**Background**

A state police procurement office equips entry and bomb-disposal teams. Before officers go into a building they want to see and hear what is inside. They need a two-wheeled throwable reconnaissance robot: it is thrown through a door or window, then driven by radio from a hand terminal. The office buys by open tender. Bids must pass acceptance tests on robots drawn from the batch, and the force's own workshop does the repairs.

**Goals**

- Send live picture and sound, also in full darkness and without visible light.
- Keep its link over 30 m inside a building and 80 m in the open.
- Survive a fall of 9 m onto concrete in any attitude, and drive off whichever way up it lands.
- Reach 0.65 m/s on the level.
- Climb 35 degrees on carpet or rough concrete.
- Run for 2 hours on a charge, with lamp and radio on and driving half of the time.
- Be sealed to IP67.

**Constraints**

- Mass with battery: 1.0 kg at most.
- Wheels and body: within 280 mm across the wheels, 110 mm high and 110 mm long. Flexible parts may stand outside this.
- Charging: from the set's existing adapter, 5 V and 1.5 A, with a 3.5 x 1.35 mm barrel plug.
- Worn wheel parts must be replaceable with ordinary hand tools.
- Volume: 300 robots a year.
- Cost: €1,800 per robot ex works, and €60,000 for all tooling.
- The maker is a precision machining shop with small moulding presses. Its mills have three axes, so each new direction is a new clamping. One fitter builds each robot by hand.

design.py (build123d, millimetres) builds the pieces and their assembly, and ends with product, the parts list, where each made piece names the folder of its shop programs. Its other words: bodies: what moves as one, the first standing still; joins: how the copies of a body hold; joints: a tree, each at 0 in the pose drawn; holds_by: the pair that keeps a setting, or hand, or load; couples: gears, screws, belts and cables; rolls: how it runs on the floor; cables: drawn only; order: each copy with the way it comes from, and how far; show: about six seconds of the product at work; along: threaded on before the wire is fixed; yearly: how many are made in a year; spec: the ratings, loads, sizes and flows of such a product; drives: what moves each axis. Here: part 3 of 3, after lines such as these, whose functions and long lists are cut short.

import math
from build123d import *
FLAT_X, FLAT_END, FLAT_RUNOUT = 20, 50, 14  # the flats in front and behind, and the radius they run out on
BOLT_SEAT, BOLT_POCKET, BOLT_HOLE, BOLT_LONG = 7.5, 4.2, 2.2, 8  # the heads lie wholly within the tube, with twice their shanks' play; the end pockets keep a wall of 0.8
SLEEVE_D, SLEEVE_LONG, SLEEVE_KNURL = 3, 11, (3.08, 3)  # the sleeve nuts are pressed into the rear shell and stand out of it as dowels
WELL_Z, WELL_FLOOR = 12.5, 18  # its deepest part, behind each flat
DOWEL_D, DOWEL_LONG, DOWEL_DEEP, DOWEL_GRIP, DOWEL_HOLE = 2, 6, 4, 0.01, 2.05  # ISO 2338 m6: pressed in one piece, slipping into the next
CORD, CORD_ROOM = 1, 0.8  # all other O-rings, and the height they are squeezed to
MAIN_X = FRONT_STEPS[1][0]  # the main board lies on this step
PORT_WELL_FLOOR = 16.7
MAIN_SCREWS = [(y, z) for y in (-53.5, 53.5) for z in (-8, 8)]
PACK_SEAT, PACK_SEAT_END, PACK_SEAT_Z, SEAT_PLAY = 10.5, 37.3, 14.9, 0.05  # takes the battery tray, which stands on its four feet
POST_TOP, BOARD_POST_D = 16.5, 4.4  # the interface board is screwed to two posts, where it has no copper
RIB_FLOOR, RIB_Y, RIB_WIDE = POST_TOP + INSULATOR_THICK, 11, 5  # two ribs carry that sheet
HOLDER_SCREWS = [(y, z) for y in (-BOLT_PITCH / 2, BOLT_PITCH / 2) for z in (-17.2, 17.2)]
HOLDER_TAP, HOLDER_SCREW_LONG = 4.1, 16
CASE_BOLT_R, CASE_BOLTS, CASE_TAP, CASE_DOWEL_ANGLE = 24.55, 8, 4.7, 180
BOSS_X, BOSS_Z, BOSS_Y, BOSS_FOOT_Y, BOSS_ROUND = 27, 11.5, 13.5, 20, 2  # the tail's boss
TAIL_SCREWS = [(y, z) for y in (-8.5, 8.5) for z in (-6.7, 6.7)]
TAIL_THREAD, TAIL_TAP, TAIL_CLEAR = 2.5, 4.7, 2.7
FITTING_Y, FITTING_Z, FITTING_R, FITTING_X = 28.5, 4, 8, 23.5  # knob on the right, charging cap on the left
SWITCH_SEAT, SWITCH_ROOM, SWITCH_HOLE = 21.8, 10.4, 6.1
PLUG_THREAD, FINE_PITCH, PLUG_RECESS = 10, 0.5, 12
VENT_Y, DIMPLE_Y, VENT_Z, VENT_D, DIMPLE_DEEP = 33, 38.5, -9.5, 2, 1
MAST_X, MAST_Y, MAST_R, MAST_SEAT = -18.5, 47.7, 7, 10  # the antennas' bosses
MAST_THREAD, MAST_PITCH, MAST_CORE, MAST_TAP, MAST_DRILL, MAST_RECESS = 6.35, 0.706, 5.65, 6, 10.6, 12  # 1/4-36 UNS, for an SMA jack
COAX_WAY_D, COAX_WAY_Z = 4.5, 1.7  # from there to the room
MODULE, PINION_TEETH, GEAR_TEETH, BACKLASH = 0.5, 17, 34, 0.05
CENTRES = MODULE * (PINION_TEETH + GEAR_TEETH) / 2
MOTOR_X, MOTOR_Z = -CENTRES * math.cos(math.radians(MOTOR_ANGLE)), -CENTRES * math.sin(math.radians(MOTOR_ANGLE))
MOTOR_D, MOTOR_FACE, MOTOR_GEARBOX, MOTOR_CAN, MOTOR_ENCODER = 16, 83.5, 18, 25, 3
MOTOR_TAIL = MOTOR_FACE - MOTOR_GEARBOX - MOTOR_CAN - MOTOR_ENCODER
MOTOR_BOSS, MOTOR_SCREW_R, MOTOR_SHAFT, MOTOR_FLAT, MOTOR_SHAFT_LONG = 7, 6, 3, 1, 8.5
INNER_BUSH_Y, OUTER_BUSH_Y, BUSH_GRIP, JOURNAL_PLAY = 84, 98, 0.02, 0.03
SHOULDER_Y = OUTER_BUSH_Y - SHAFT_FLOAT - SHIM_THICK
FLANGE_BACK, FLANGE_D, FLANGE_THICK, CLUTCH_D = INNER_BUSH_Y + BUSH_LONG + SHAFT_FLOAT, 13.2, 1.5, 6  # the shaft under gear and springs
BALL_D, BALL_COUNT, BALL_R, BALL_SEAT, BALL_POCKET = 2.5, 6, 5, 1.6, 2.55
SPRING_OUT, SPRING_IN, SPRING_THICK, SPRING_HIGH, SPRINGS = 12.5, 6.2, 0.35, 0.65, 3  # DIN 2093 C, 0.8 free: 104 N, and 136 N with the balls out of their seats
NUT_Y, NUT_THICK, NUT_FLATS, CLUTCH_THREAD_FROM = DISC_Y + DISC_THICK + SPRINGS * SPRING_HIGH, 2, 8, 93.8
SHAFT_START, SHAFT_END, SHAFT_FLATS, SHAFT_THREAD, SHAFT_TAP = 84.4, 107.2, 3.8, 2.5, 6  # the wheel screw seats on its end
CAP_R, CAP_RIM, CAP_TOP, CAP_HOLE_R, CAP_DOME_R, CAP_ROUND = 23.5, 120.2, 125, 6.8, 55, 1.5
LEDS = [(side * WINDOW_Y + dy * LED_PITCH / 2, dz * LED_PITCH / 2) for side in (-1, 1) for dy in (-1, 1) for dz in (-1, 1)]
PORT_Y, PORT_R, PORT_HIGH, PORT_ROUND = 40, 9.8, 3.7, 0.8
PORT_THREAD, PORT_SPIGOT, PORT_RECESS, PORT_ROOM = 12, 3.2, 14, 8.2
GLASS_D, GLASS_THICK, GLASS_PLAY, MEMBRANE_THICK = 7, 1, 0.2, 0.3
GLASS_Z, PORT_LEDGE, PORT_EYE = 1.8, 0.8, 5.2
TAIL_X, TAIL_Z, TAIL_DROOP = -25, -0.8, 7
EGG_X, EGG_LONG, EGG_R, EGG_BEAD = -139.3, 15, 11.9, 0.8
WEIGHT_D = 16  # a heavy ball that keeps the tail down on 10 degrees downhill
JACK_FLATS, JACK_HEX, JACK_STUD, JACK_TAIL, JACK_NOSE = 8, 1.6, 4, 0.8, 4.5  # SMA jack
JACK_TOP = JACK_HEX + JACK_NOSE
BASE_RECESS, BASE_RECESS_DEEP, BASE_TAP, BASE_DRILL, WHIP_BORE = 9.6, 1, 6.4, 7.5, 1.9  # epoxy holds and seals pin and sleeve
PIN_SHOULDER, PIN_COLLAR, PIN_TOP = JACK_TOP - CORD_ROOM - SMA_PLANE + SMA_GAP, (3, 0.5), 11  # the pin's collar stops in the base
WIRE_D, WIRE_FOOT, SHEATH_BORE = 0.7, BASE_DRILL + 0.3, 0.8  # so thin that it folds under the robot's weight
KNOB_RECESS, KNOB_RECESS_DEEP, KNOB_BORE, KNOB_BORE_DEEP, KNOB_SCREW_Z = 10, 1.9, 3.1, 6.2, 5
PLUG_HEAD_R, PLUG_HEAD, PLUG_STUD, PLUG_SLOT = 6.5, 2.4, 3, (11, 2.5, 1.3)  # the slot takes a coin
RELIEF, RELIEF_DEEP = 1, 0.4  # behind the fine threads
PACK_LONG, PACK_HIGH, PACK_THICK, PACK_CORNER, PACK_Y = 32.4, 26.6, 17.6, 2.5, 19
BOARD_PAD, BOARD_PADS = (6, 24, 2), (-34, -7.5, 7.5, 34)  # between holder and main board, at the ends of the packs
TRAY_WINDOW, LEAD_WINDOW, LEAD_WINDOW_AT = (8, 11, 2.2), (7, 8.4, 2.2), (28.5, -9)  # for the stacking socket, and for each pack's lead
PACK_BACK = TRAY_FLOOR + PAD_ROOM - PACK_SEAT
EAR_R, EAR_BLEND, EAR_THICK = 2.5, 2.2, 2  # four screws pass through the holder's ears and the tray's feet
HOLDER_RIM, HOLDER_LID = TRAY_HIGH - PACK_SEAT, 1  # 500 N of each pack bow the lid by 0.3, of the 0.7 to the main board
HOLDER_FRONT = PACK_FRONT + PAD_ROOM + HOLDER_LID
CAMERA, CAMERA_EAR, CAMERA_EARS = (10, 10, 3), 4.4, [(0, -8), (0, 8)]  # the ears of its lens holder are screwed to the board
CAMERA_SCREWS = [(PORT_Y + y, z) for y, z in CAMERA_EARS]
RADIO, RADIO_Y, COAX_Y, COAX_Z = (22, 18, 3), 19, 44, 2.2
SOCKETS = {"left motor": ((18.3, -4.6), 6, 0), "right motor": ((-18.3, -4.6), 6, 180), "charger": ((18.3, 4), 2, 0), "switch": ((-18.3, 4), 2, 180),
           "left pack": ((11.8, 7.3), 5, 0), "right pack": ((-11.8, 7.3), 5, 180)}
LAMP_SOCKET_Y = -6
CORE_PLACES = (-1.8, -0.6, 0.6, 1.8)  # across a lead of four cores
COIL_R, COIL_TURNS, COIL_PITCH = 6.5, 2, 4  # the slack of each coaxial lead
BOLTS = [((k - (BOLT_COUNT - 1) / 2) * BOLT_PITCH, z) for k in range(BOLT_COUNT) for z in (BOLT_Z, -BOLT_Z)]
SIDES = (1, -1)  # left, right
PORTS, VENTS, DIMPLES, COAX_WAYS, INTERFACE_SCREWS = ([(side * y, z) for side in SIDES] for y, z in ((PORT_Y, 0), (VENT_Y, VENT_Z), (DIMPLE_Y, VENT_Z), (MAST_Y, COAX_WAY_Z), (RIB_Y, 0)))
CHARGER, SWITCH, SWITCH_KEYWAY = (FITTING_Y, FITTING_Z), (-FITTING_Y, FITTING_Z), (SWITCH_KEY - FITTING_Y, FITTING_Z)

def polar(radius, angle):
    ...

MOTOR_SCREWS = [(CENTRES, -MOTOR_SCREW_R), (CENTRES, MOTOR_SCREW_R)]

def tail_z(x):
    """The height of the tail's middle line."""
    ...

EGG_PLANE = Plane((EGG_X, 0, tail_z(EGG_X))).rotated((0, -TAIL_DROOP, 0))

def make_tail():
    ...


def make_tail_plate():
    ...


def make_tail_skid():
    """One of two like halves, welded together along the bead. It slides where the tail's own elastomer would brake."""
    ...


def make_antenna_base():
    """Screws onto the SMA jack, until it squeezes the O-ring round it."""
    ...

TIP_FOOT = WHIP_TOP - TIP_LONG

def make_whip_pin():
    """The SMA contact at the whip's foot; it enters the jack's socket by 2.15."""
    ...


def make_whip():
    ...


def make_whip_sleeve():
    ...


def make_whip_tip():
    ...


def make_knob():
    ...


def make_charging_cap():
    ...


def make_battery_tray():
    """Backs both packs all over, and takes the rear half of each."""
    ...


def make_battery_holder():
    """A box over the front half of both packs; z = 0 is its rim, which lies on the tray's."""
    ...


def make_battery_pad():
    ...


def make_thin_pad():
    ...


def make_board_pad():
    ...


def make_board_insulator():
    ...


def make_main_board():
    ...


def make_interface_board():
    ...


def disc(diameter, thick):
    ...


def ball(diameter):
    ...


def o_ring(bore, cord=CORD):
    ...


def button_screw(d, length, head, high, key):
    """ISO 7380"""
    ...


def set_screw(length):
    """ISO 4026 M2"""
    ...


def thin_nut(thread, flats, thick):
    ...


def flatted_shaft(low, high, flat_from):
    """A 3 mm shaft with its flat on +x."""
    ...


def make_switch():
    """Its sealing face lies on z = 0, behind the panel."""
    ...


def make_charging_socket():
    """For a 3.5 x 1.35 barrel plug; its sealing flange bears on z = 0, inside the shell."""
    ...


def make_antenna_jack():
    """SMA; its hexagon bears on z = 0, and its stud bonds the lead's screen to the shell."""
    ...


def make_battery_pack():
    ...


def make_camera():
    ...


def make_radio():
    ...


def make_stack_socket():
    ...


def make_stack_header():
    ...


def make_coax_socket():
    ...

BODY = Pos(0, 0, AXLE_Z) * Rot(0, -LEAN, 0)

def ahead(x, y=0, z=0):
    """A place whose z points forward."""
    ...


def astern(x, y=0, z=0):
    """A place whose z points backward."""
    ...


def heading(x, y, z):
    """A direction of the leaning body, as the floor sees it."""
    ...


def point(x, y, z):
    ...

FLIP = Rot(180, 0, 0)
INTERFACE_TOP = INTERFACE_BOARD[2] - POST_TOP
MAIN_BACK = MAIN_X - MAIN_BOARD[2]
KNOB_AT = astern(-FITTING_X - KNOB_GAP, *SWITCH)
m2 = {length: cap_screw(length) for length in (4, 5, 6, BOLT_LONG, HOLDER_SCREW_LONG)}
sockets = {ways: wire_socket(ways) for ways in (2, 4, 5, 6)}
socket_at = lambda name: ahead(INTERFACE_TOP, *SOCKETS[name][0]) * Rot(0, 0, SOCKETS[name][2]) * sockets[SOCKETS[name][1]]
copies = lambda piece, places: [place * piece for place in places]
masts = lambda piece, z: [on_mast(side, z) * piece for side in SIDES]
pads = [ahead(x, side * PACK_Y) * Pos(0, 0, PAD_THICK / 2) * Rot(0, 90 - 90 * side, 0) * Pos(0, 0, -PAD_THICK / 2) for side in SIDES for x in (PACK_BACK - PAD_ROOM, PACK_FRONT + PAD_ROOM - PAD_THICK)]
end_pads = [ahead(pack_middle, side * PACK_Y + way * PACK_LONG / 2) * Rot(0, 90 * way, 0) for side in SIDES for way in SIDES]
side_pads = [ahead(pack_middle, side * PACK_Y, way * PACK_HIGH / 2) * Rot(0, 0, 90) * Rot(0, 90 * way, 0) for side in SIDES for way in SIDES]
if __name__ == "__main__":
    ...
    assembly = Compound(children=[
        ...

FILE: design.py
        ahead(FLAT_X + GLASS_Z + MEMBRANE_THICK, -PORT_Y) * disc(GLASS_D, GLASS_THICK - MEMBRANE_THICK),  # Microphone guard-1
        ahead(MAIN_BACK) * make_main_board(),  # Main board-1
        *copies(m2[5], [astern(MAIN_BACK, *at) for at in MAIN_SCREWS] + [ahead(INTERFACE_TOP, *at) for at in INTERFACE_SCREWS]),  # Board screw
        ahead(MAIN_X, PORT_Y) * make_camera(),  # Camera-1
        *copies(m2[4], [astern(MAIN_BACK, *at) for at in CAMERA_SCREWS]),  # Camera screw
        ahead(MAIN_X, -PORT_Y) * disc(6, 5),  # Microphone-1
        ahead(MAIN_X, RADIO_Y) * make_radio(),  # Radio module-1
        ahead(MAIN_X, LAMP_SOCKET_Y) * sockets[4],  # Lamp socket-1
        *copies(make_coax_socket(), [astern(MAIN_BACK, side * COAX_Y, COAX_Z) for side in SIDES]),  # Coax socket
        astern(MAIN_BACK) * make_stack_header(),  # Stacking header-1
        ahead(INTERFACE_TOP) * make_stack_socket(),  # Stacking socket-1
        ahead(-RIB_FLOOR) * make_board_insulator(),  # Board insulator-1
        ahead(-POST_TOP) * make_interface_board(),  # Interface board-1
        *[socket_at("left motor"), socket_at("right motor")],  # Motor socket
        *[socket_at("left pack"), socket_at("right pack")],  # Pack socket
        *[socket_at("charger"), socket_at("switch")],  # Lead socket
        ahead(-PACK_SEAT) * make_battery_tray(),  # Battery tray-1
        *copies(make_battery_pack(), [ahead(PACK_BACK, side * PACK_Y) for side in SIDES]),  # Battery pack
        *copies(make_battery_pad(), pads),  # Battery pad
        *copies(make_thin_pad(), end_pads),  # End pad
        *copies(make_thin_pad(), side_pads),  # Side pad
        ahead(HOLDER_RIM) * make_battery_holder(),  # Battery holder-1
        *copies(make_board_pad(), [ahead(HOLDER_FRONT, y) for y in BOARD_PADS]),  # Board pad
        *copies(m2[HOLDER_SCREW_LONG], [ahead(HOLDER_RIM + EAR_THICK, *at) for at in HOLDER_SCREWS]),  # Holder screw
        astern(-SWITCH_SEAT, *SWITCH) * make_switch(),  # Power switch-1
        astern(-SWITCH_SEAT, *SWITCH) * Rot(0, 0, -90) * flatted_shaft(-4, 8, 4.5),  # Switch spindle-1
        astern(-FITTING_X, *SWITCH) * thin_nut(6, 8, 1.6),  # Switch nut-1
        astern(CORD_ROOM / 2 - SWITCH_SEAT, *SWITCH) * o_ring(6),  # Switch O-ring-1
        KNOB_AT * make_knob(),  # Knob-1
        KNOB_AT * Pos(0, -MOTOR_FLAT - 5, KNOB_SCREW_Z) * Rot(90, 0, 0) * set_screw(5),  # Knob set screw-1
        astern(-WELL_FLOOR, *CHARGER) * make_charging_socket(),  # Charging socket-1
        astern(CORD_ROOM / 2 - WELL_FLOOR, *CHARGER) * o_ring(PLUG_THREAD),  # Socket O-ring-1

        astern(-FITTING_X, *CHARGER) * make_charging_cap(),  # Charging cap-1
        astern(CORD_ROOM / 2 - FITTING_X, *CHARGER) * o_ring(PLUG_THREAD),  # Cap O-ring-1
        *copies(disc(5, 0.3), [ahead(-WELL_FLOOR, side * VENT_Y, VENT_Z) for side in SIDES]),  # Vent membrane
        *masts(make_antenna_jack(), -CORD_ROOM),  # Antenna jack
        *masts(make_antenna_base(), 0),  # Antenna base
        *masts(o_ring(MAST_RECESS - 2 * CORD), -CORD_ROOM / 2),  # Antenna O-ring
        *masts(make_whip_pin(), 0),  # Whip pin
        *masts(make_whip(), WIRE_FOOT),  # Whip
        *masts(make_whip_sleeve(), PIN_TOP),  # Whip sleeve
        *masts(make_whip_tip(), TIP_FOOT),  # Whip tip
        BODY * make_tail(),  # Tail-1
        BODY * EGG_PLANE.location * ball(WEIGHT_D),  # Tail weight-1
        *copies(make_tail_skid(), [BODY * EGG_PLANE.location * turn for turn in (FLIP, Location())]),  # Tail skid
        ahead(-BOSS_X) * make_tail_plate(),  # Tail plate-1
        *copies(button_screw(TAIL_THREAD, 6, 4.7, 1.4, 1.5), [astern(-BOSS_X, *at) for at in TAIL_SCREWS]),  # Tail screw
    ])


# ---------------------------------------------------------------- The product
METAL, TRIM, RUBBER = "#77787a anodised aluminium", "#626365 anodised aluminium", "#6b6c6e plastic"
AHEAD, ASTERN, UP, DOWN = [1, 0, 0], [-1, 0, 0], [0, 0, 1], [0, 0, -1]
NAMES = {1: "left", -1: "right"}
NUMBER = {1: 1, -1: 2}
RED, BLACK = "red rubber", "black rubber"
CORES = (RED, BLACK, "white rubber", "yellow rubber")


def made(folder, material, finish, **more):
    return {"folder": folder, "material": material, "finish": finish, **more}


def bought(name, material, finish, grams, **more):
    return {"bought": name, "material": material, "finish": finish, "grams": grams, **more}


def wet_screw(name):
    """Class A4-80, for what lies outside the seals."""
    return {"bought": name, "material": "stainless steel 316", "finish": "blackened steel"}


def thread(male, d, pitch, start, end):
    return {"male": male, "d": d, "pitch": pitch, "from": list(start), "to": list(end)}


def each(name, count, first=1):
    return [f"{name}-{k}" for k in range(first, first + count)]


def of(side, name, count=1):
    """The copies of a piece that belong to one side."""
    return each(name, count, (NUMBER[side] - 1) * count + 1)


def pairs(*joins):
    """The same joins on both sides."""
    return [[*of(side, a), *of(side, b), how] for side in SIDES for a, b, how in joins]


def put(copies, way=None, travel=20):
    copies = [copies] if isinstance(copies, str) else copies
    return {"put": copies, "from": heading(*way), "travel": travel} if way else {"put": copies}


def cast(copies):
    return {"put": copies, "in_place": "poured"}


def group(name, *steps):
    return {"group": name, "steps": list(steps)}


def lead(d, finish, *through):
    return {"d": d, "finish": finish, "through": [["frame", point(*at), heading(*way)] for at, way in through]}


def flat_lead(d, cores, *through):
    """Cores side by side along one way; each is its colour and its distance from the middle. A stop's third entry is the way across."""
    return [lead(d, colour, *[(Vector(at) + Vector(across) * aside, way) for at, way, across in through]) for colour, aside in cores]


def small_bearing(side):
    return of(side, "Small bearing outer ring") + of(side, "Small bearing inner ring")


def drive_steps(side):
    """The clutch is stacked from one side, and the gears are meshed in the open before the case goes over them."""
    name, out, inward = NAMES[side], [0, side, 0], [0, -side, 0]
    return [
        group(f"{name} clutch", put(of(side, "Wheel shaft")), put(of(side, "Clutch gear"), out), put(of(side, "Clutch ball", BALL_COUNT), out), put(of(side, "Pressure disc"), out),
              *[put(spring, out) for spring in of(side, "Disc spring", SPRINGS)[::-1]], put(of(side, "Clutch nut"), out), put(of(side, "Shaft shim"), out)),
        group(f"{name} motor", put(of(side, "Motor bracket")), put(of(side, "Inner bush"), out), put(of(side, "Gearmotor") + of(side, "Gearmotor shaft"), inward),
              put(of(side, "Motor screw", 2), out), put(of(side, "Pinion"), out), put(of(side, "Pinion set screw"), [MOTOR_X / CENTRES, 0, MOTOR_Z / CENTRES], 12), put(f"@{name} clutch", out)),
        group(f"{name} drive", put(of(side, "Gear case")), put(of(side, "Outer bush"), inward, 45), put(small_bearing(side), inward, 40), put(of(side, "Bracket dowel"), inward, 30), put(f"@{name} motor", inward, 50),
              put(of(side, "Bracket screw", 3), inward, 55), put(of(side, "Shaft seal"), out), put(of(side, "Case O-ring"), inward, 35)),
        put(of(side, "Case dowel"), out), put(f"@{name} drive", out, 40), put(of(side, "Case screw", CASE_BOLTS), out, 55)]


def wheel_steps(side):
    name, out = NAMES[side], [0, side, 0]
    return [
        group(f"{name} cushion", put(of(side, "Tyre core")), put(of(side, "Tyre"), out, 60)),
        group(f"{name} filled tyre", put(of(side, "Hub")), put(of(side, "Wiper"), [0, -side, 0]), put(f"@{name} cushion", out, 50)),
        put(f"@{name} filled tyre", out, 50), *[put(of(side, piece), out, 25) for piece in ("Thrust ring", "Circlip", "Drive dog", "Wheel washer", "Wheel screw")],
        group(f"{name} cap", put(of(side, "End buffer")), put(of(side, "Hub cap"), out)), put(f"@{name} cap", out, 25)]


def antenna_steps(side):
    name = f"{NAMES[side]} antenna"
    return [group(f"{name} wire", put(of(side, "Whip")), put(of(side, "Whip pin"), DOWN), put(of(side, "Whip sleeve"), UP, 115)),
            group(name, put(f"@{name} wire"), put(of(side, "Antenna base"), UP, 125), put(of(side, "Whip tip"), UP)), put(of(side, "Antenna O-ring"), UP), put(f"@{name}", UP, 30)]


def port_steps(side, *panes):
    name = f"{NAMES[side]} port"
    return [group(name, put(of(side, "Port bezel")), *[put(pane, AHEAD) for pane in panes], put(of(side, "Port O-ring"), ASTERN)), put(f"@{name}", AHEAD)]


def pack_steps(side):
    name = f"{NAMES[side]} pack"
    pads = zip(of(side, "End pad", 2) + of(side, "Side pad", 2), ([0, 1, 0], [0, -1, 0], UP, DOWN))
    return [group(name, put(of(side, "Battery pack")), *[put(pad, way) for pad, way in pads]), put(f"@{name}", AHEAD, 40)]


def coaxial_lead(side):
    """135 long, so that it is plugged while the front shell lies open beside the rear one. Its slack is set to a coil, which stacks up again as the shell closes, well inside the gasket."""
    y, z, low = COAX_Y + 1, COAX_Z - COIL_R, MAST_SEAT - CORD_ROOM - JACK_STUD - JACK_TAIL
    coil = [((MAIN_BACK - 1.7 - COIL_PITCH * k / 4, side * (y + polar(COIL_R, 90 * k)[1]), z + polar(COIL_R, 90 * k)[0]), (-0.1 * bool(k), side * polar(1, 90 * k)[0], -polar(1, 90 * k)[1])) for k in range(4 * COIL_TURNS)]
    return lead(1.13, "grey rubber", *coil, ((2.2, side * (y - 1), COAX_Z - 0.1), (-0.4, side, 0.1)), ((-2.5, side * MAST_Y, COAX_WAY_Z), ASTERN),
                ((MAST_X + 3.5, side * MAST_Y, low - 3.5), ASTERN), ((MAST_X, side * MAST_Y, low), UP))


def side_leads(side):
    """Motor, pack and antenna. The pack's lead lies in an S behind the tray, so that it can be plugged before the tray is in place."""
    name, wire = NAMES[side], INTERFACE_TOP + 0.9
    (motor_y, motor_z), (pack_y, pack_z) = SOCKETS[f"{name} motor"][0], SOCKETS[f"{name} pack"][0]
    (exit_y, exit_z), out, back, x = LEAD_WINDOW_AT, (0, side, 0), (0, -side, 0), -PACK_SEAT - 1.5
    r = (pack_z - exit_z) / 4
    pack_way = [((wire, pack_y + side * 2.2, pack_z), out, UP), ((x - 1, side * 18.5, pack_z), out, UP), ((x + 0.15, side * (18.4 + r), pack_z - r), (0.3, 0, -1), out), ((x + 0.4, side * 18.5, pack_z - 2 * r), back, DOWN),
                ((x, side * 10, pack_z - 2 * r), back, DOWN), ((x, side * (10 - r), pack_z - 3 * r), DOWN, out), ((x, side * 10, exit_z), out, UP),
                ((x, side * (exit_y - 3), exit_z), out, UP), ((PACK_BACK, side * exit_y, exit_z), AHEAD, UP)]
    return [
        *[lead(d, colour, ((wire, motor_y + side * 2.2, motor_z + dz), out), ((-13.5, side * MOTOR_TAIL, MOTOR_Z + 2 + dz), out)) for d, dz, colour in zip((0.8, 0.8, 1.4), (-3, -1.8, 1.2), CORES)],
        *flat_lead(0.8, zip((RED, RED, BLACK, BLACK, CORES[2]), [side * 0.82 * k for k in range(-2, 3)]), *pack_way), coaxial_lead(side)]


def lamp_lead():
    """Its slack lies in a loop over the radio module."""
    left, right, low, high, r = (0, 1, 0), (0, -1, 0), MAIN_X + RADIO[2] + 0.4, WELL_FLOOR - 0.45, 4.2
    return flat_lead(0.6, zip(CORES, CORE_PLACES), ((MAIN_X + 0.9, LAMP_SOCKET_Y + 2.2, 0), left, UP), ((low, 7.5, 0), left, UP), ((low, 22, -r), left, UP), ((low + 0.4, 22 + r, 0), UP, right),
                     ((high, 22, r), right, DOWN), ((high, 7.5, 0), right, DOWN), ((high, 2.4, 0), right, DOWN), ((FLAT_X, 0, 0), AHEAD, DOWN))


def panel_leads(side, socket, lug_x):
    """From the interface board, over the top of the switch or charging socket, to its two lugs."""
    (y, z), out, back, over = SOCKETS[socket][0], (0, side, 0), (0, -side, 0), FITTING_Z + 6.2
    return flat_lead(0.6, ((RED, 0.4), (BLACK, -0.4)), ((INTERFACE_TOP + 0.9, y + side * 2.2, z), out, UP), ((-13.7, side * 23.1, z + 3.1), (0.3, 0, 1), back), ((-13, side * 26.2, over), out, UP),
                     ((-12.8, side * 31, over), out, UP), ((lug_x, side * 34.1, z + 3.1), DOWN, out), ((lug_x, side * 31, FITTING_Z), back, (0, 0, -1.5)), ((lug_x, side * (FITTING_Y + 0.6), FITTING_Z), back, (0, 0, -1.5)))


MOTOR_NAME = "planetary gear motor 16 mm, 7.4 V 5 W, 28:1, 320 rpm free, 0.11 N m rated at 0.7 A, 0.3 N m stalled at 1.8 A, with ball bearings and two-channel Hall encoder"
SWITCH_NAME = "sealed rotary switch, off-on, 30 V 0.5 A, M6 bush, with locating lug"
WHEEL_PIECES = ("Wheel shaft", "Shaft shim", "Clutch gear", "Pressure disc", "Clutch nut", "Drive dog", "Wiper", "Hub", "Tyre core", "Tyre", "End buffer", "Hub cap", "Wheel washer", "Wheel screw")
LANDING, END_LANDING, SIDE_DRAG, TAIL_SNATCH = 6600, 15000, 2000, 530  # newtons, at their peaks

product = {
    "name": "Throwable two-wheeled reconnaissance robot",
    "yearly": 300,
    "pieces": {
        "Rear shell": made("rear_shell", "aluminium 6061-T6", METAL, threads=[thread(False, MAST_THREAD, MAST_PITCH, (MAST_X, side * MAST_Y, MAST_SEAT), (MAST_X, side * MAST_Y, MAST_SEAT - MAST_TAP)) for side in SIDES]
                           + [thread(False, PLUG_THREAD, FINE_PITCH, (-FITTING_X, FITTING_Y, FITTING_Z), (-WELL_FLOOR, FITTING_Y, FITTING_Z))]),
        "Front shell": made("front_shell", "aluminium 6061-T6", METAL, threads=[thread(False, PORT_THREAD, FINE_PITCH, (FLAT_X, side * PORT_Y, 0), (PORT_WELL_FLOOR, side * PORT_Y, 0)) for side in SIDES]),
        "Shell gasket": made("shell_gasket", "silicone", "black rubber"),
        "Shell screw": wet_screw(f"ISO4762 M2x{BOLT_LONG}"),
        "Sleeve nut": bought("knurled press-in sleeve nut M2, 3 x 11", "stainless steel 316", "blackened steel", 0.5, threads=[thread(False, 2, 0.4, (0, 0, -SLEEVE_LONG), (0, 0, -1))]),
        "Gear case": made("gear_case", "aluminium 7075-T6", METAL),
        "Case O-ring": bought("O-ring 43 x 1 NBR", "rubber NBR", "black rubber", 0.1),
        "Case screw": wet_screw("ISO4762 M2x6"),
        "Case dowel": wet_screw(f"ISO2338 {DOWEL_D}x{DOWEL_LONG}"),
        "Bracket dowel": {"bought": f"ISO2338 {DOWEL_D}x{DOWEL_LONG}"},
        "Motor bracket": made("motor_bracket", "aluminium 7075-T6", "aluminium"),
        "Bracket screw": {"bought": "ISO4762 M2x6"},
        "Gearmotor": bought(MOTOR_NAME, "steel", "steel", 40, threads=[thread(False, 2, 0.4, (0, y, 0), (0, y, -4)) for _, y in MOTOR_SCREWS]),
        "Gearmotor shaft": bought(MOTOR_NAME, "steel", "steel", 0.6),
        "Motor screw": {"bought": "ISO4762 M2x5"},
        "Pinion": made("pinion", "case-hardening steel 16MnCr5", "steel"),
        "Pinion set screw": {"bought": "ISO4026 M2x2.5"},
        "Outer bush": bought("sintered bronze bush 5 x 8 x 4", "sintered bronze", "brass", 0.8),
        "Inner bush": bought("sintered bronze bush 3 x 6 x 4", "sintered bronze", "brass", 0.56),
        "Shaft shim": bought("shim ring 5 x 10 x 0.5, steel, DIN 988", "steel", "steel", 0.23),
        "Small bearing outer ring": {"bought": "BEARING 683"},
        "Small bearing inner ring": {"bought": "BEARING 683"},
        "Shaft seal": bought("lip shaft seal 5 x 9 x 2 NBR", "rubber NBR", "black rubber", 0.2),
        "Wheel shaft": made("wheel_shaft", "stainless steel 420", "steel", threads=[thread(True, CLUTCH_D, FINE_PITCH, (0, 0, CLUTCH_THREAD_FROM - SHAFT_START), (0, 0, SHOULDER_Y - SHAFT_START))]),
        "Clutch gear": made("clutch_gear", "case-hardening steel 16MnCr5", "steel"),
        "Clutch ball": {"bought": "BALL 2.5"},
        "Pressure disc": bought("hardened shim ring DIN 988 6 x 12 x 1", "spring steel", "steel", 0.65),
        "Disc spring": bought("disc spring DIN 2093 C, 12.5 x 6.2 x 0.35, 151 N", "spring steel", "blackened steel", 0.25, flexible=True),
        "Clutch nut": bought("thin nut M6 x 0.5, hexagon 8, 2 thick", "steel", "zinc steel", 0.45, threads=[thread(False, CLUTCH_D, FINE_PITCH, (0, 0, 0), (0, 0, NUT_THICK))]),
        "Drive dog": made("drive_dog", "stainless steel 304", "steel"),
        "Thrust ring": bought("shim ring 15 x 21 x 1, stainless, DIN 988", "stainless steel 304", "steel", 1.33),
        "Circlip": bought("shaft circlip DIN 471 15 x 1, groove 14.3 x 1.1, stainless", "stainless spring steel 301", "steel", 0.72),
        "Wiper": bought("springless lip seal 45 x 52 x 4 NBR", "rubber NBR", "black rubber", 3),
        "Hub": made("hub", "PA6", "#2c2c2e plastic"),
        "Tyre core": made("tyre_core", "foam", "black rubber"),
        "Tyre": made("tyre", "rubber NR", RUBBER),
        "End buffer": made("end_buffer", "foam", "black rubber"),
        "Hub cap": made("hub_cap", "TPU", "#77787a plastic"),
        "Wheel washer": bought("washer ISO 7093 2.7 x 8 x 0.8", "stainless steel 304", "blackened steel", 0.3),
        "Wheel screw": wet_screw("ISO7380 M2.5x6"),
        "Lamp frame": made("lamp_frame", "aluminium 6061-T6", TRIM),
        "Lamp window": made("lamp_window", "PC", "clear"),
        "Sensor window": bought("glass window 6 x 1", "glass", "clear", 0.1),
        "Lamp board": made("lamp_board", "FR4", "#3a3a3c plastic"),
        "Infrared emitter": bought("infrared LED 940 nm, 3535, 1.6 V 150 mA", "glass", "#d0d0d0 plastic", 0.05),
        "Lamp O-ring": bought("O-ring 41 x 1 NBR", "rubber NBR", "black rubber", 0.1),
        "Lead bush": bought("insulating bush 7 x 6 x 2", "silicone", "black rubber", 0.02),
        "Lamp screw": {"bought": "ISO4762 M2x6"},
        "Port bezel": made("port_bezel", "aluminium 6061-T6", TRIM, threads=[thread(True, PORT_THREAD, FINE_PITCH, (0, 0, -RELIEF), (0, 0, -PORT_SPIGOT))]),
        "Port O-ring": bought("O-ring 12 x 1 NBR", "rubber NBR", "black rubber", 0.04),
        "Camera window": bought("glass window 7 x 1", "glass", "clear", 0.1),
        "Microphone membrane": bought("self-adhesive acoustic vent 7 mm, porous membrane on a polyester carrier, IP67", "PET", "#3a3a3c plastic", 0.02),
        "Microphone guard": bought("porous sintered filter disc 7 x 0.7", "stainless steel 316", "steel", 0.15),
        "Main board": made("main_board", "FR4", "green plastic"),
        "Board screw": {"bought": "ISO4762 M2x5"},
        "Camera": bought("camera module 10 x 10 with M8 lens in a two-ear holder, 3.3 V 0.4 W", "PC", "black plastic", 1.6,
                         threads=[thread(False, 2, 0.4, (*at, 0), (*at, CAMERA[2])) for at in CAMERA_EARS]),
        "Camera screw": {"bought": "ISO4762 M2x4"},
        "Microphone": bought("electret microphone 6 x 5, 3.3 V", "aluminium", "aluminium", 0.3),
        "Radio module": bought("video and command radio module 22 x 18, 3.3 V 1.5 W", "steel", "nickel", 3),
        "Lamp socket": bought("board socket with keyed plug, 4 ways, 1.2 mm pitch, 2.5 A", "PA6", "white plastic", 0.1),
        "Coax socket": bought("U.FL socket with plug", "brass", "gold", 0.05),
        "Stacking header": bought("pin header 2 x 7, 1.27 mm pitch, 1 A", "PA6", "black plastic", 0.2),
        "Stacking socket": bought("elevated stacking socket 2 x 7, 1.27 mm pitch, 24.5 high, 1 A", "PA6", "black plastic", 1.4),
        "Board insulator": made("board_insulator", "PC V0", "black plastic"),
        "Interface board": made("interface_board", "FR4", "green plastic"),
        "Motor socket": bought("board socket with keyed plug, 6 ways, 1.2 mm pitch, 2.5 A", "PA6", "white plastic", 0.1),
        "Pack socket": bought("board socket with keyed plug, 5 ways, 1.2 mm pitch, 2.5 A", "PA6", "white plastic", 0.1),
        "Lead socket": bought("board socket with keyed plug, 2 ways, 1.2 mm pitch, 2.5 A", "PA6", "white plastic", 0.1),
        "Battery pack": bought("lithium-ion pack 3.7 V 1.8 Ah, 4 A, with protection circuit and thermistor", "aluminium", "#2b5fa8 plastic", 34),
        "Battery pad": made("battery_pad", "foam", "black rubber"),
        "End pad": made("thin_pad", "foam", "black rubber"),
        "Side pad": made("thin_pad", "foam", "black rubber"),
        "Board pad": made("board_pad", "foam", "black rubber"),
        "Battery tray": made("battery_tray", "aluminium 6061-T6", METAL),
        "Battery holder": made("battery_holder", "aluminium 6061-T6", METAL),
        "Holder screw": {"bought": f"ISO4762 M2x{HOLDER_SCREW_LONG}"},
        "Power switch": bought(SWITCH_NAME, "brass", "nickel", 2.5, threads=[thread(True, 6, 0.75, (0, 0, 0), (0, 0, 3.6))]),
        "Switch spindle": bought(SWITCH_NAME, "brass", "nickel", 0.6),
        "Switch nut": bought("panel nut M6 x 0.75", "brass", "nickel", 0.4, threads=[thread(False, 6, 0.75, (0, 0, 0), (0, 0, 1.6))]),
        "Switch O-ring": bought("O-ring 6 x 1 NBR", "rubber NBR", "black rubber", 0.02),
        "Knob": made("knob", "aluminium 6061-T6", TRIM),
        "Knob set screw": wet_screw("ISO4026 M2x5"),
        "Charging socket": bought("sealed charging socket 3.5 x 1.35, 12 V 2 A, M10 x 0.5", "brass", "nickel", 2.5, threads=[thread(True, PLUG_THREAD, FINE_PITCH, (0, 0, 0), (0, 0, 2.3))]),
        "Socket O-ring": bought("O-ring 10 x 1 NBR", "rubber NBR", "black rubber", 0.03),
        "Charging cap": made("charging_cap", "aluminium 6061-T6", TRIM, threads=[thread(True, PLUG_THREAD, FINE_PITCH, (0, 0, -RELIEF), (0, 0, -PLUG_STUD))]),
        "Cap O-ring": bought("O-ring 10 x 1 NBR", "rubber NBR", "black rubber", 0.03),
        "Vent membrane": bought("self-adhesive pressure vent 5 mm, porous membrane on a polyester carrier, IP67", "PET", "#3a3a3c plastic", 0.01),
        "Antenna jack": bought("sealed screw-in SMA jack on 1.13 coaxial lead with U.FL plug", "brass", "gold", 2.2,
                               threads=[thread(True, MAST_THREAD, MAST_PITCH, (0, 0, low), (0, 0, high)) for low, high in ((0, -JACK_STUD), (JACK_HEX, JACK_TOP))]),
        "Antenna base": made("antenna_base", "PC", "#626365 plastic", threads=[thread(False, MAST_THREAD, MAST_PITCH, (0, 0, BASE_RECESS_DEEP), (0, 0, BASE_TAP))]),
        "Antenna O-ring": bought("O-ring 10 x 1 NBR", "rubber NBR", "black rubber", 0.03),
        "Whip pin": made("whip_pin", "brass C360", "gold"),
        # Folded to a radius of 7 it is strained 5%, and springs back; 0.15 N buckles it, so the whips can't carry the robot
        "Whip": bought("straight superelastic nickel-titanium wire 0.7, cut to length", "nickel-titanium", "steel", 0.3, flexible=True),
        "Whip sleeve": made("whip_sleeve", "TPU", "#4a4b4d plastic"),
        "Whip tip": made("whip_tip", "brass C360", "#4a4b4d paint"),
        "Tail": made("tail", "TPU", "#5c5d5f plastic"),  # 95 Shore A
        "Tail weight": bought("tungsten alloy ball 16", "tungsten alloy", "steel", 36.5),
        "Tail skid": made("tail_skid", "HDPE", "#5c5d5f plastic"),  # friction about 0.15
        "Tail plate": made("tail_plate", "stainless steel 304", "blackened steel"),
        "Tail screw": wet_screw("ISO7380 M2.5x6"),
    },
    "bodies": {
        "frame": ["Rear shell-1"],
        **{f"{NAMES[side]} wheel": [copy for piece in WHEEL_PIECES for copy in of(side, piece)] + of(side, "Clutch ball", BALL_COUNT) + of(side, "Disc spring", SPRINGS) for side in SIDES},
        **{f"{NAMES[side]} pinion": of(side, "Gearmotor shaft") + of(side, "Pinion") + of(side, "Pinion set screw") + small_bearing(side)[1:] for side in SIDES},
        "knob": ["Switch spindle-1", "Knob-1", "Knob set screw-1"],
    },
    # Every metal thread but the charging cap's takes medium thread locker, which isn't listed
    # Each tyre core is bonded to its hub with a two-part acrylic adhesive for polypropylene, so that a sideways landing can't drag it over the barb
    # It is spread on the hub's neck, since the barb would wipe it out of the core. The same adhesive bonds each cap to its buffer
    "joins": [
        *pairs(("Shaft seal", "Gear case", "press"), ("Outer bush", "Gear case", "press"), ("Inner bush", "Motor bracket", "press"), ("Small bearing outer ring", "Gear case", "press"),
               ("Bracket dowel", "Gear case", "press"), ("Pinion", "Gearmotor shaft", "glue"), ("Circlip", "Gear case", "snap"),
               ("Tyre core", "Hub", "snap"), ("Tyre core", "Hub", "glue"), ("Tyre", "Tyre core", "snap"), ("Wiper", "Hub", "press"), ("Hub cap", "Tyre", "snap"),
               ("Hub cap", "End buffer", "glue"), ("End buffer", "Tyre core", "snap"),
               ("Whip pin", "Whip", "crimp"), ("Whip tip", "Whip", "crimp"), ("Whip pin", "Antenna base", "glue")),
        *[[copy, "Rear shell-1", "press"] for copy in each("Sleeve nut", len(BOLTS)) + each("Case dowel", 2)],
        *[[pad, seat, "glue"] for side in SIDES for pad, seat in zip(of(side, "Battery pad", 2), ("Battery tray-1", "Battery holder-1"))],
        *[[pad, *of(side, "Battery pack"), "glue"] for side in SIDES for pad in of(side, "End pad", 2) + of(side, "Side pad", 2)],
        *[[pad, "Battery holder-1", "glue"] for pad in each("Board pad", len(BOARD_PADS))],
        *[[copy, "Lamp frame-1", "glue"] for copy in each("Lamp window", 2) + ["Sensor window-1", "Lamp board-1"]],
        ["Lead bush-1", "Front shell-1", "press"], ["Camera window-1", "Port bezel-1", "glue"], ["Microphone membrane-1", "Port bezel-2", "glue"], ["Microphone guard-1", "Port bezel-2", "glue"],
        *[[copy, "Rear shell-1", "glue"] for copy in each("Vent membrane", 2)],
        *[[copy, "Lamp board-1", "solder"] for copy in each("Infrared emitter", len(LEDS))],
        *[[copy, "Main board-1", "solder"] for copy in ["Camera-1", "Microphone-1", "Radio module-1", "Lamp socket-1", "Stacking header-1"] + each("Coax socket", 2)],
        *[[copy, "Interface board-1", "solder"] for copy in ["Stacking socket-1"] + each("Motor socket", 2) + each("Pack socket", 2) + each("Lead socket", 2)],
        ["Tail weight-1", "Tail-1", "overmould"], ["Tail plate-1", "Tail-1", "overmould"], ["Tail skid-1", "Tail skid-2", "weld"],
    ],
    "joints": [
        *[{"name": f"{NAMES[side]} wheel", "type": "hinge", "on": "frame", "moves": f"{NAMES[side]} wheel", "at": point(0, side * OUTER_BUSH_Y, 0), "axis": [0, 1, 0]} for side in SIDES],
        *[{"name": f"{NAMES[side]} pinion", "type": "hinge", "on": "frame", "moves": f"{NAMES[side]} pinion", "at": point(MOTOR_X, side * MOTOR_FACE, MOTOR_Z), "axis": [0, 1, 0]} for side in SIDES],
        {"name": "power knob", "type": "hinge", "on": "frame", "moves": "knob", "at": point(-FITTING_X, *SWITCH), "axis": heading(*ASTERN), "range": [0, 60], "holds_by": ["Power switch-1", "Switch spindle-1"]},
    ],
    "couples": [{"follows": f"{NAMES[side]} pinion", "drive": f"{NAMES[side]} wheel", "ratio": -GEAR_TEETH / PINION_TEETH, "between": of(side, "Pinion") + of(side, "Clutch gear")} for side in SIDES],
    # 320 rpm over 2:1 is 160 rpm free at the wheel, and 0.75 m/s on the level; 35 degrees of slope ask 0.14 N m of each wheel, 0.04 more for hub, wiper and bushes,
    # and a grip of 1.1, as soft rubber has on carpet or rough concrete. The peak is that at the driver's limit of 1.55 A, from full packs.
    # The controller ramps every stop and reversal over 0.5 s, that on a lost link too: a sudden stop would pitch the body over.
    "drives": [{"joint": f"{NAMES[side]} wheel", "by": of(side, "Gearmotor") + of(side, "Gearmotor shaft"), "rated": 0.2, "peak": 0.49, "speed": 960} for side in SIDES],
    "rolls": {"along": [1, 0, 0], "wheels": [[f"{NAMES[side]} wheel", *of(side, "Tyre")] for side in SIDES]},
    # Rails: PACK, 7.4 V from the two packs in series, 3.7 A at most, through two contacts a pole and a 4 A fuse. Each pack's own circuit is the last guard.
    # The packs are alike and either goes in either socket: pins 1 and 2 are its plus, 3 and 4 its minus, 5 its thermistor. The board puts them in series.
    # CHARGE, 5 V 1.5 A from the set's adapter, to the interface board's two-cell charger: 0.8 A to 8.4 V, ending by itself, with each cell watched and balanced,
    # and only while a pack's thermistor reads 0 to 60 C. It works with the knob off, bears 20 V, and leaves the open socket dead.
    # VM, PACK behind the power transistor, which the knob's switch turns on: off, it cuts drives and all else.
    # +3V3, 0.65 A from the main board's converter: processor, inertial sensor, camera, microphone, radio, encoders and a thermistor behind the packs.
    # Motors: 0.7 A rated, limited to 1.55 A each by the interface board's bridge driver; beside each motor's pair runs the four-core lead of its quadrature encoder,
    # by which the controller holds the robot on a slope. Lamp: a constant 110 mA at 13.4 V from the main board's step-up driver; its other two cores are the light sensor's.
    # The stacking connector joins the two boards. The processor's program, not written here, must stop the drives when the link is lost.
    # Electronics 2.4 W, lamp 1.7 W, and 3.4 W for driving half of the time are 5.8 W, of 12 Wh that can be drawn.
    "cables": [
        *[cable for side in SIDES for cable in side_leads(side)],
        *panel_leads(1, "charger", -12.1), *panel_leads(-1, "switch", -12.6),
        *lamp_lead(),
    ],
    # Leads are plugged as their parts go in: the packs' before the tray is seated, the coaxial ones with the front shell lying open beside the rear one
    "order": [
        put("Rear shell-1"),
        put(each("Sleeve nut", len(BOLTS)), ASTERN, 30), put(each("Vent membrane", 2), AHEAD, 50), put(each("Antenna jack", 2), UP, 30),
        group("switch", put(["Power switch-1", "Switch spindle-1"]), put("Switch O-ring-1", ASTERN)), put("@switch", AHEAD, 60), put("Switch nut-1", ASTERN),
        group("socket", put("Charging socket-1"), put("Socket O-ring-1", ASTERN)), put("@socket", AHEAD, 50),
        group("interface", put("Interface board-1"), put(["Stacking socket-1"] + each("Motor socket", 2) + each("Pack socket", 2) + each("Lead socket", 2), AHEAD)),
        put("Board insulator-1", AHEAD, 50), put("@interface", AHEAD, 50), put(each("Board screw", 2, 5), AHEAD, 50),
        *drive_steps(1), *drive_steps(-1),
        group("tray", put("Battery tray-1"), put([of(side, "Battery pad", 2)[0] for side in SIDES], AHEAD)), put("@tray", AHEAD, 45),
        *pack_steps(1), *pack_steps(-1),
        group("holder", put("Battery holder-1"), put([of(side, "Battery pad", 2)[1] for side in SIDES], ASTERN), put(each("Board pad", len(BOARD_PADS)), AHEAD)),
        put("@holder", AHEAD, 40), put(each("Holder screw", 4), AHEAD, 45),
        group("front", put("Front shell-1"), put("Lead bush-1", AHEAD),
              group("emitters", put("Lamp board-1"), put(each("Infrared emitter", len(LEDS)), AHEAD)),
              group("lamp", put("Lamp frame-1"), put(each("Lamp window", 2) + ["Sensor window-1"], AHEAD), put("@emitters", ASTERN), put("Lamp O-ring-1", ASTERN)),
              put("@lamp", AHEAD), put(each("Lamp screw", 4), ASTERN, 30),
              *port_steps(1, "Camera window-1"), *port_steps(-1, "Microphone membrane-1", "Microphone guard-1"),
              group("processor", put("Main board-1"), put(["Camera-1", "Microphone-1", "Radio module-1", "Lamp socket-1"], AHEAD),
                    put(["Stacking header-1"] + each("Coax socket", 2) + each("Camera screw", 2), ASTERN)),
              put("@processor", ASTERN, 30), put(each("Board screw", 4), ASTERN, 30), put("Shell gasket-1", ASTERN)),
        put("@front", AHEAD, 35), put(each("Shell screw", len(BOLTS)), AHEAD, 40),
        *wheel_steps(1), *wheel_steps(-1),
        put("Knob-1", ASTERN), put("Knob set screw-1", DOWN, 35),
        group("plug", put("Charging cap-1"), put("Cap O-ring-1", AHEAD)), put("@plug", ASTERN),
        group("weighted tail", put("Tail plate-1"), put("Tail weight-1", UP), cast(["Tail-1"]), put("Tail skid-1", -EGG_PLANE.z_dir), put("Tail skid-2", EGG_PLANE.z_dir)),
        put("@weighted tail", ASTERN), put(each("Tail screw", 4), ASTERN, 12),
        *antenna_steps(1), *antenna_steps(-1),
    ],
    "show": [
        {"move": {"power knob": 60}, "seconds": 0.6},
        {"light": True, "seconds": 0.4},
        {"move": {"roll": 300}, "seconds": 2},
        {"move": {"left wheel": -180, "right wheel": 180}, "seconds": 1.5},
        {"move": {"roll": 0}, "seconds": 1.5},
    ],
    "spec": {"size": [None, 2 * CAP_TOP, None], "grams": 900, "volts": 7.4, "watts": 5.8, "ip": 67, "run_hours": 2,
             # A fall of 9 m is 79 J. On the treads each wheel takes half in 14 of foam, with a rising force; on one shoulder a wheel takes up to all of it, in 19 at most;
             # on end, buffer and tyre take all in 14. A throw along the axle drags the trailing wheel outward, and any landing snatches the tail's weight.
             "loads": [*[{"on": tyre, "newtons": LANDING, "way": UP} for tyre in each("Tyre", 2)], {"on": "Hub cap-1", "newtons": END_LANDING, "way": [0, -1, 0]},
                       {"on": "Hub-1", "newtons": SIDE_DRAG, "way": [0, 1, 0]},
                       {"on": "Tail-1", "newtons": TAIL_SNATCH, "way": heading(-1, 0, -math.tan(math.radians(TAIL_DROOP))), "at": point(EGG_X, 0, tail_z(EGG_X))}]},
}
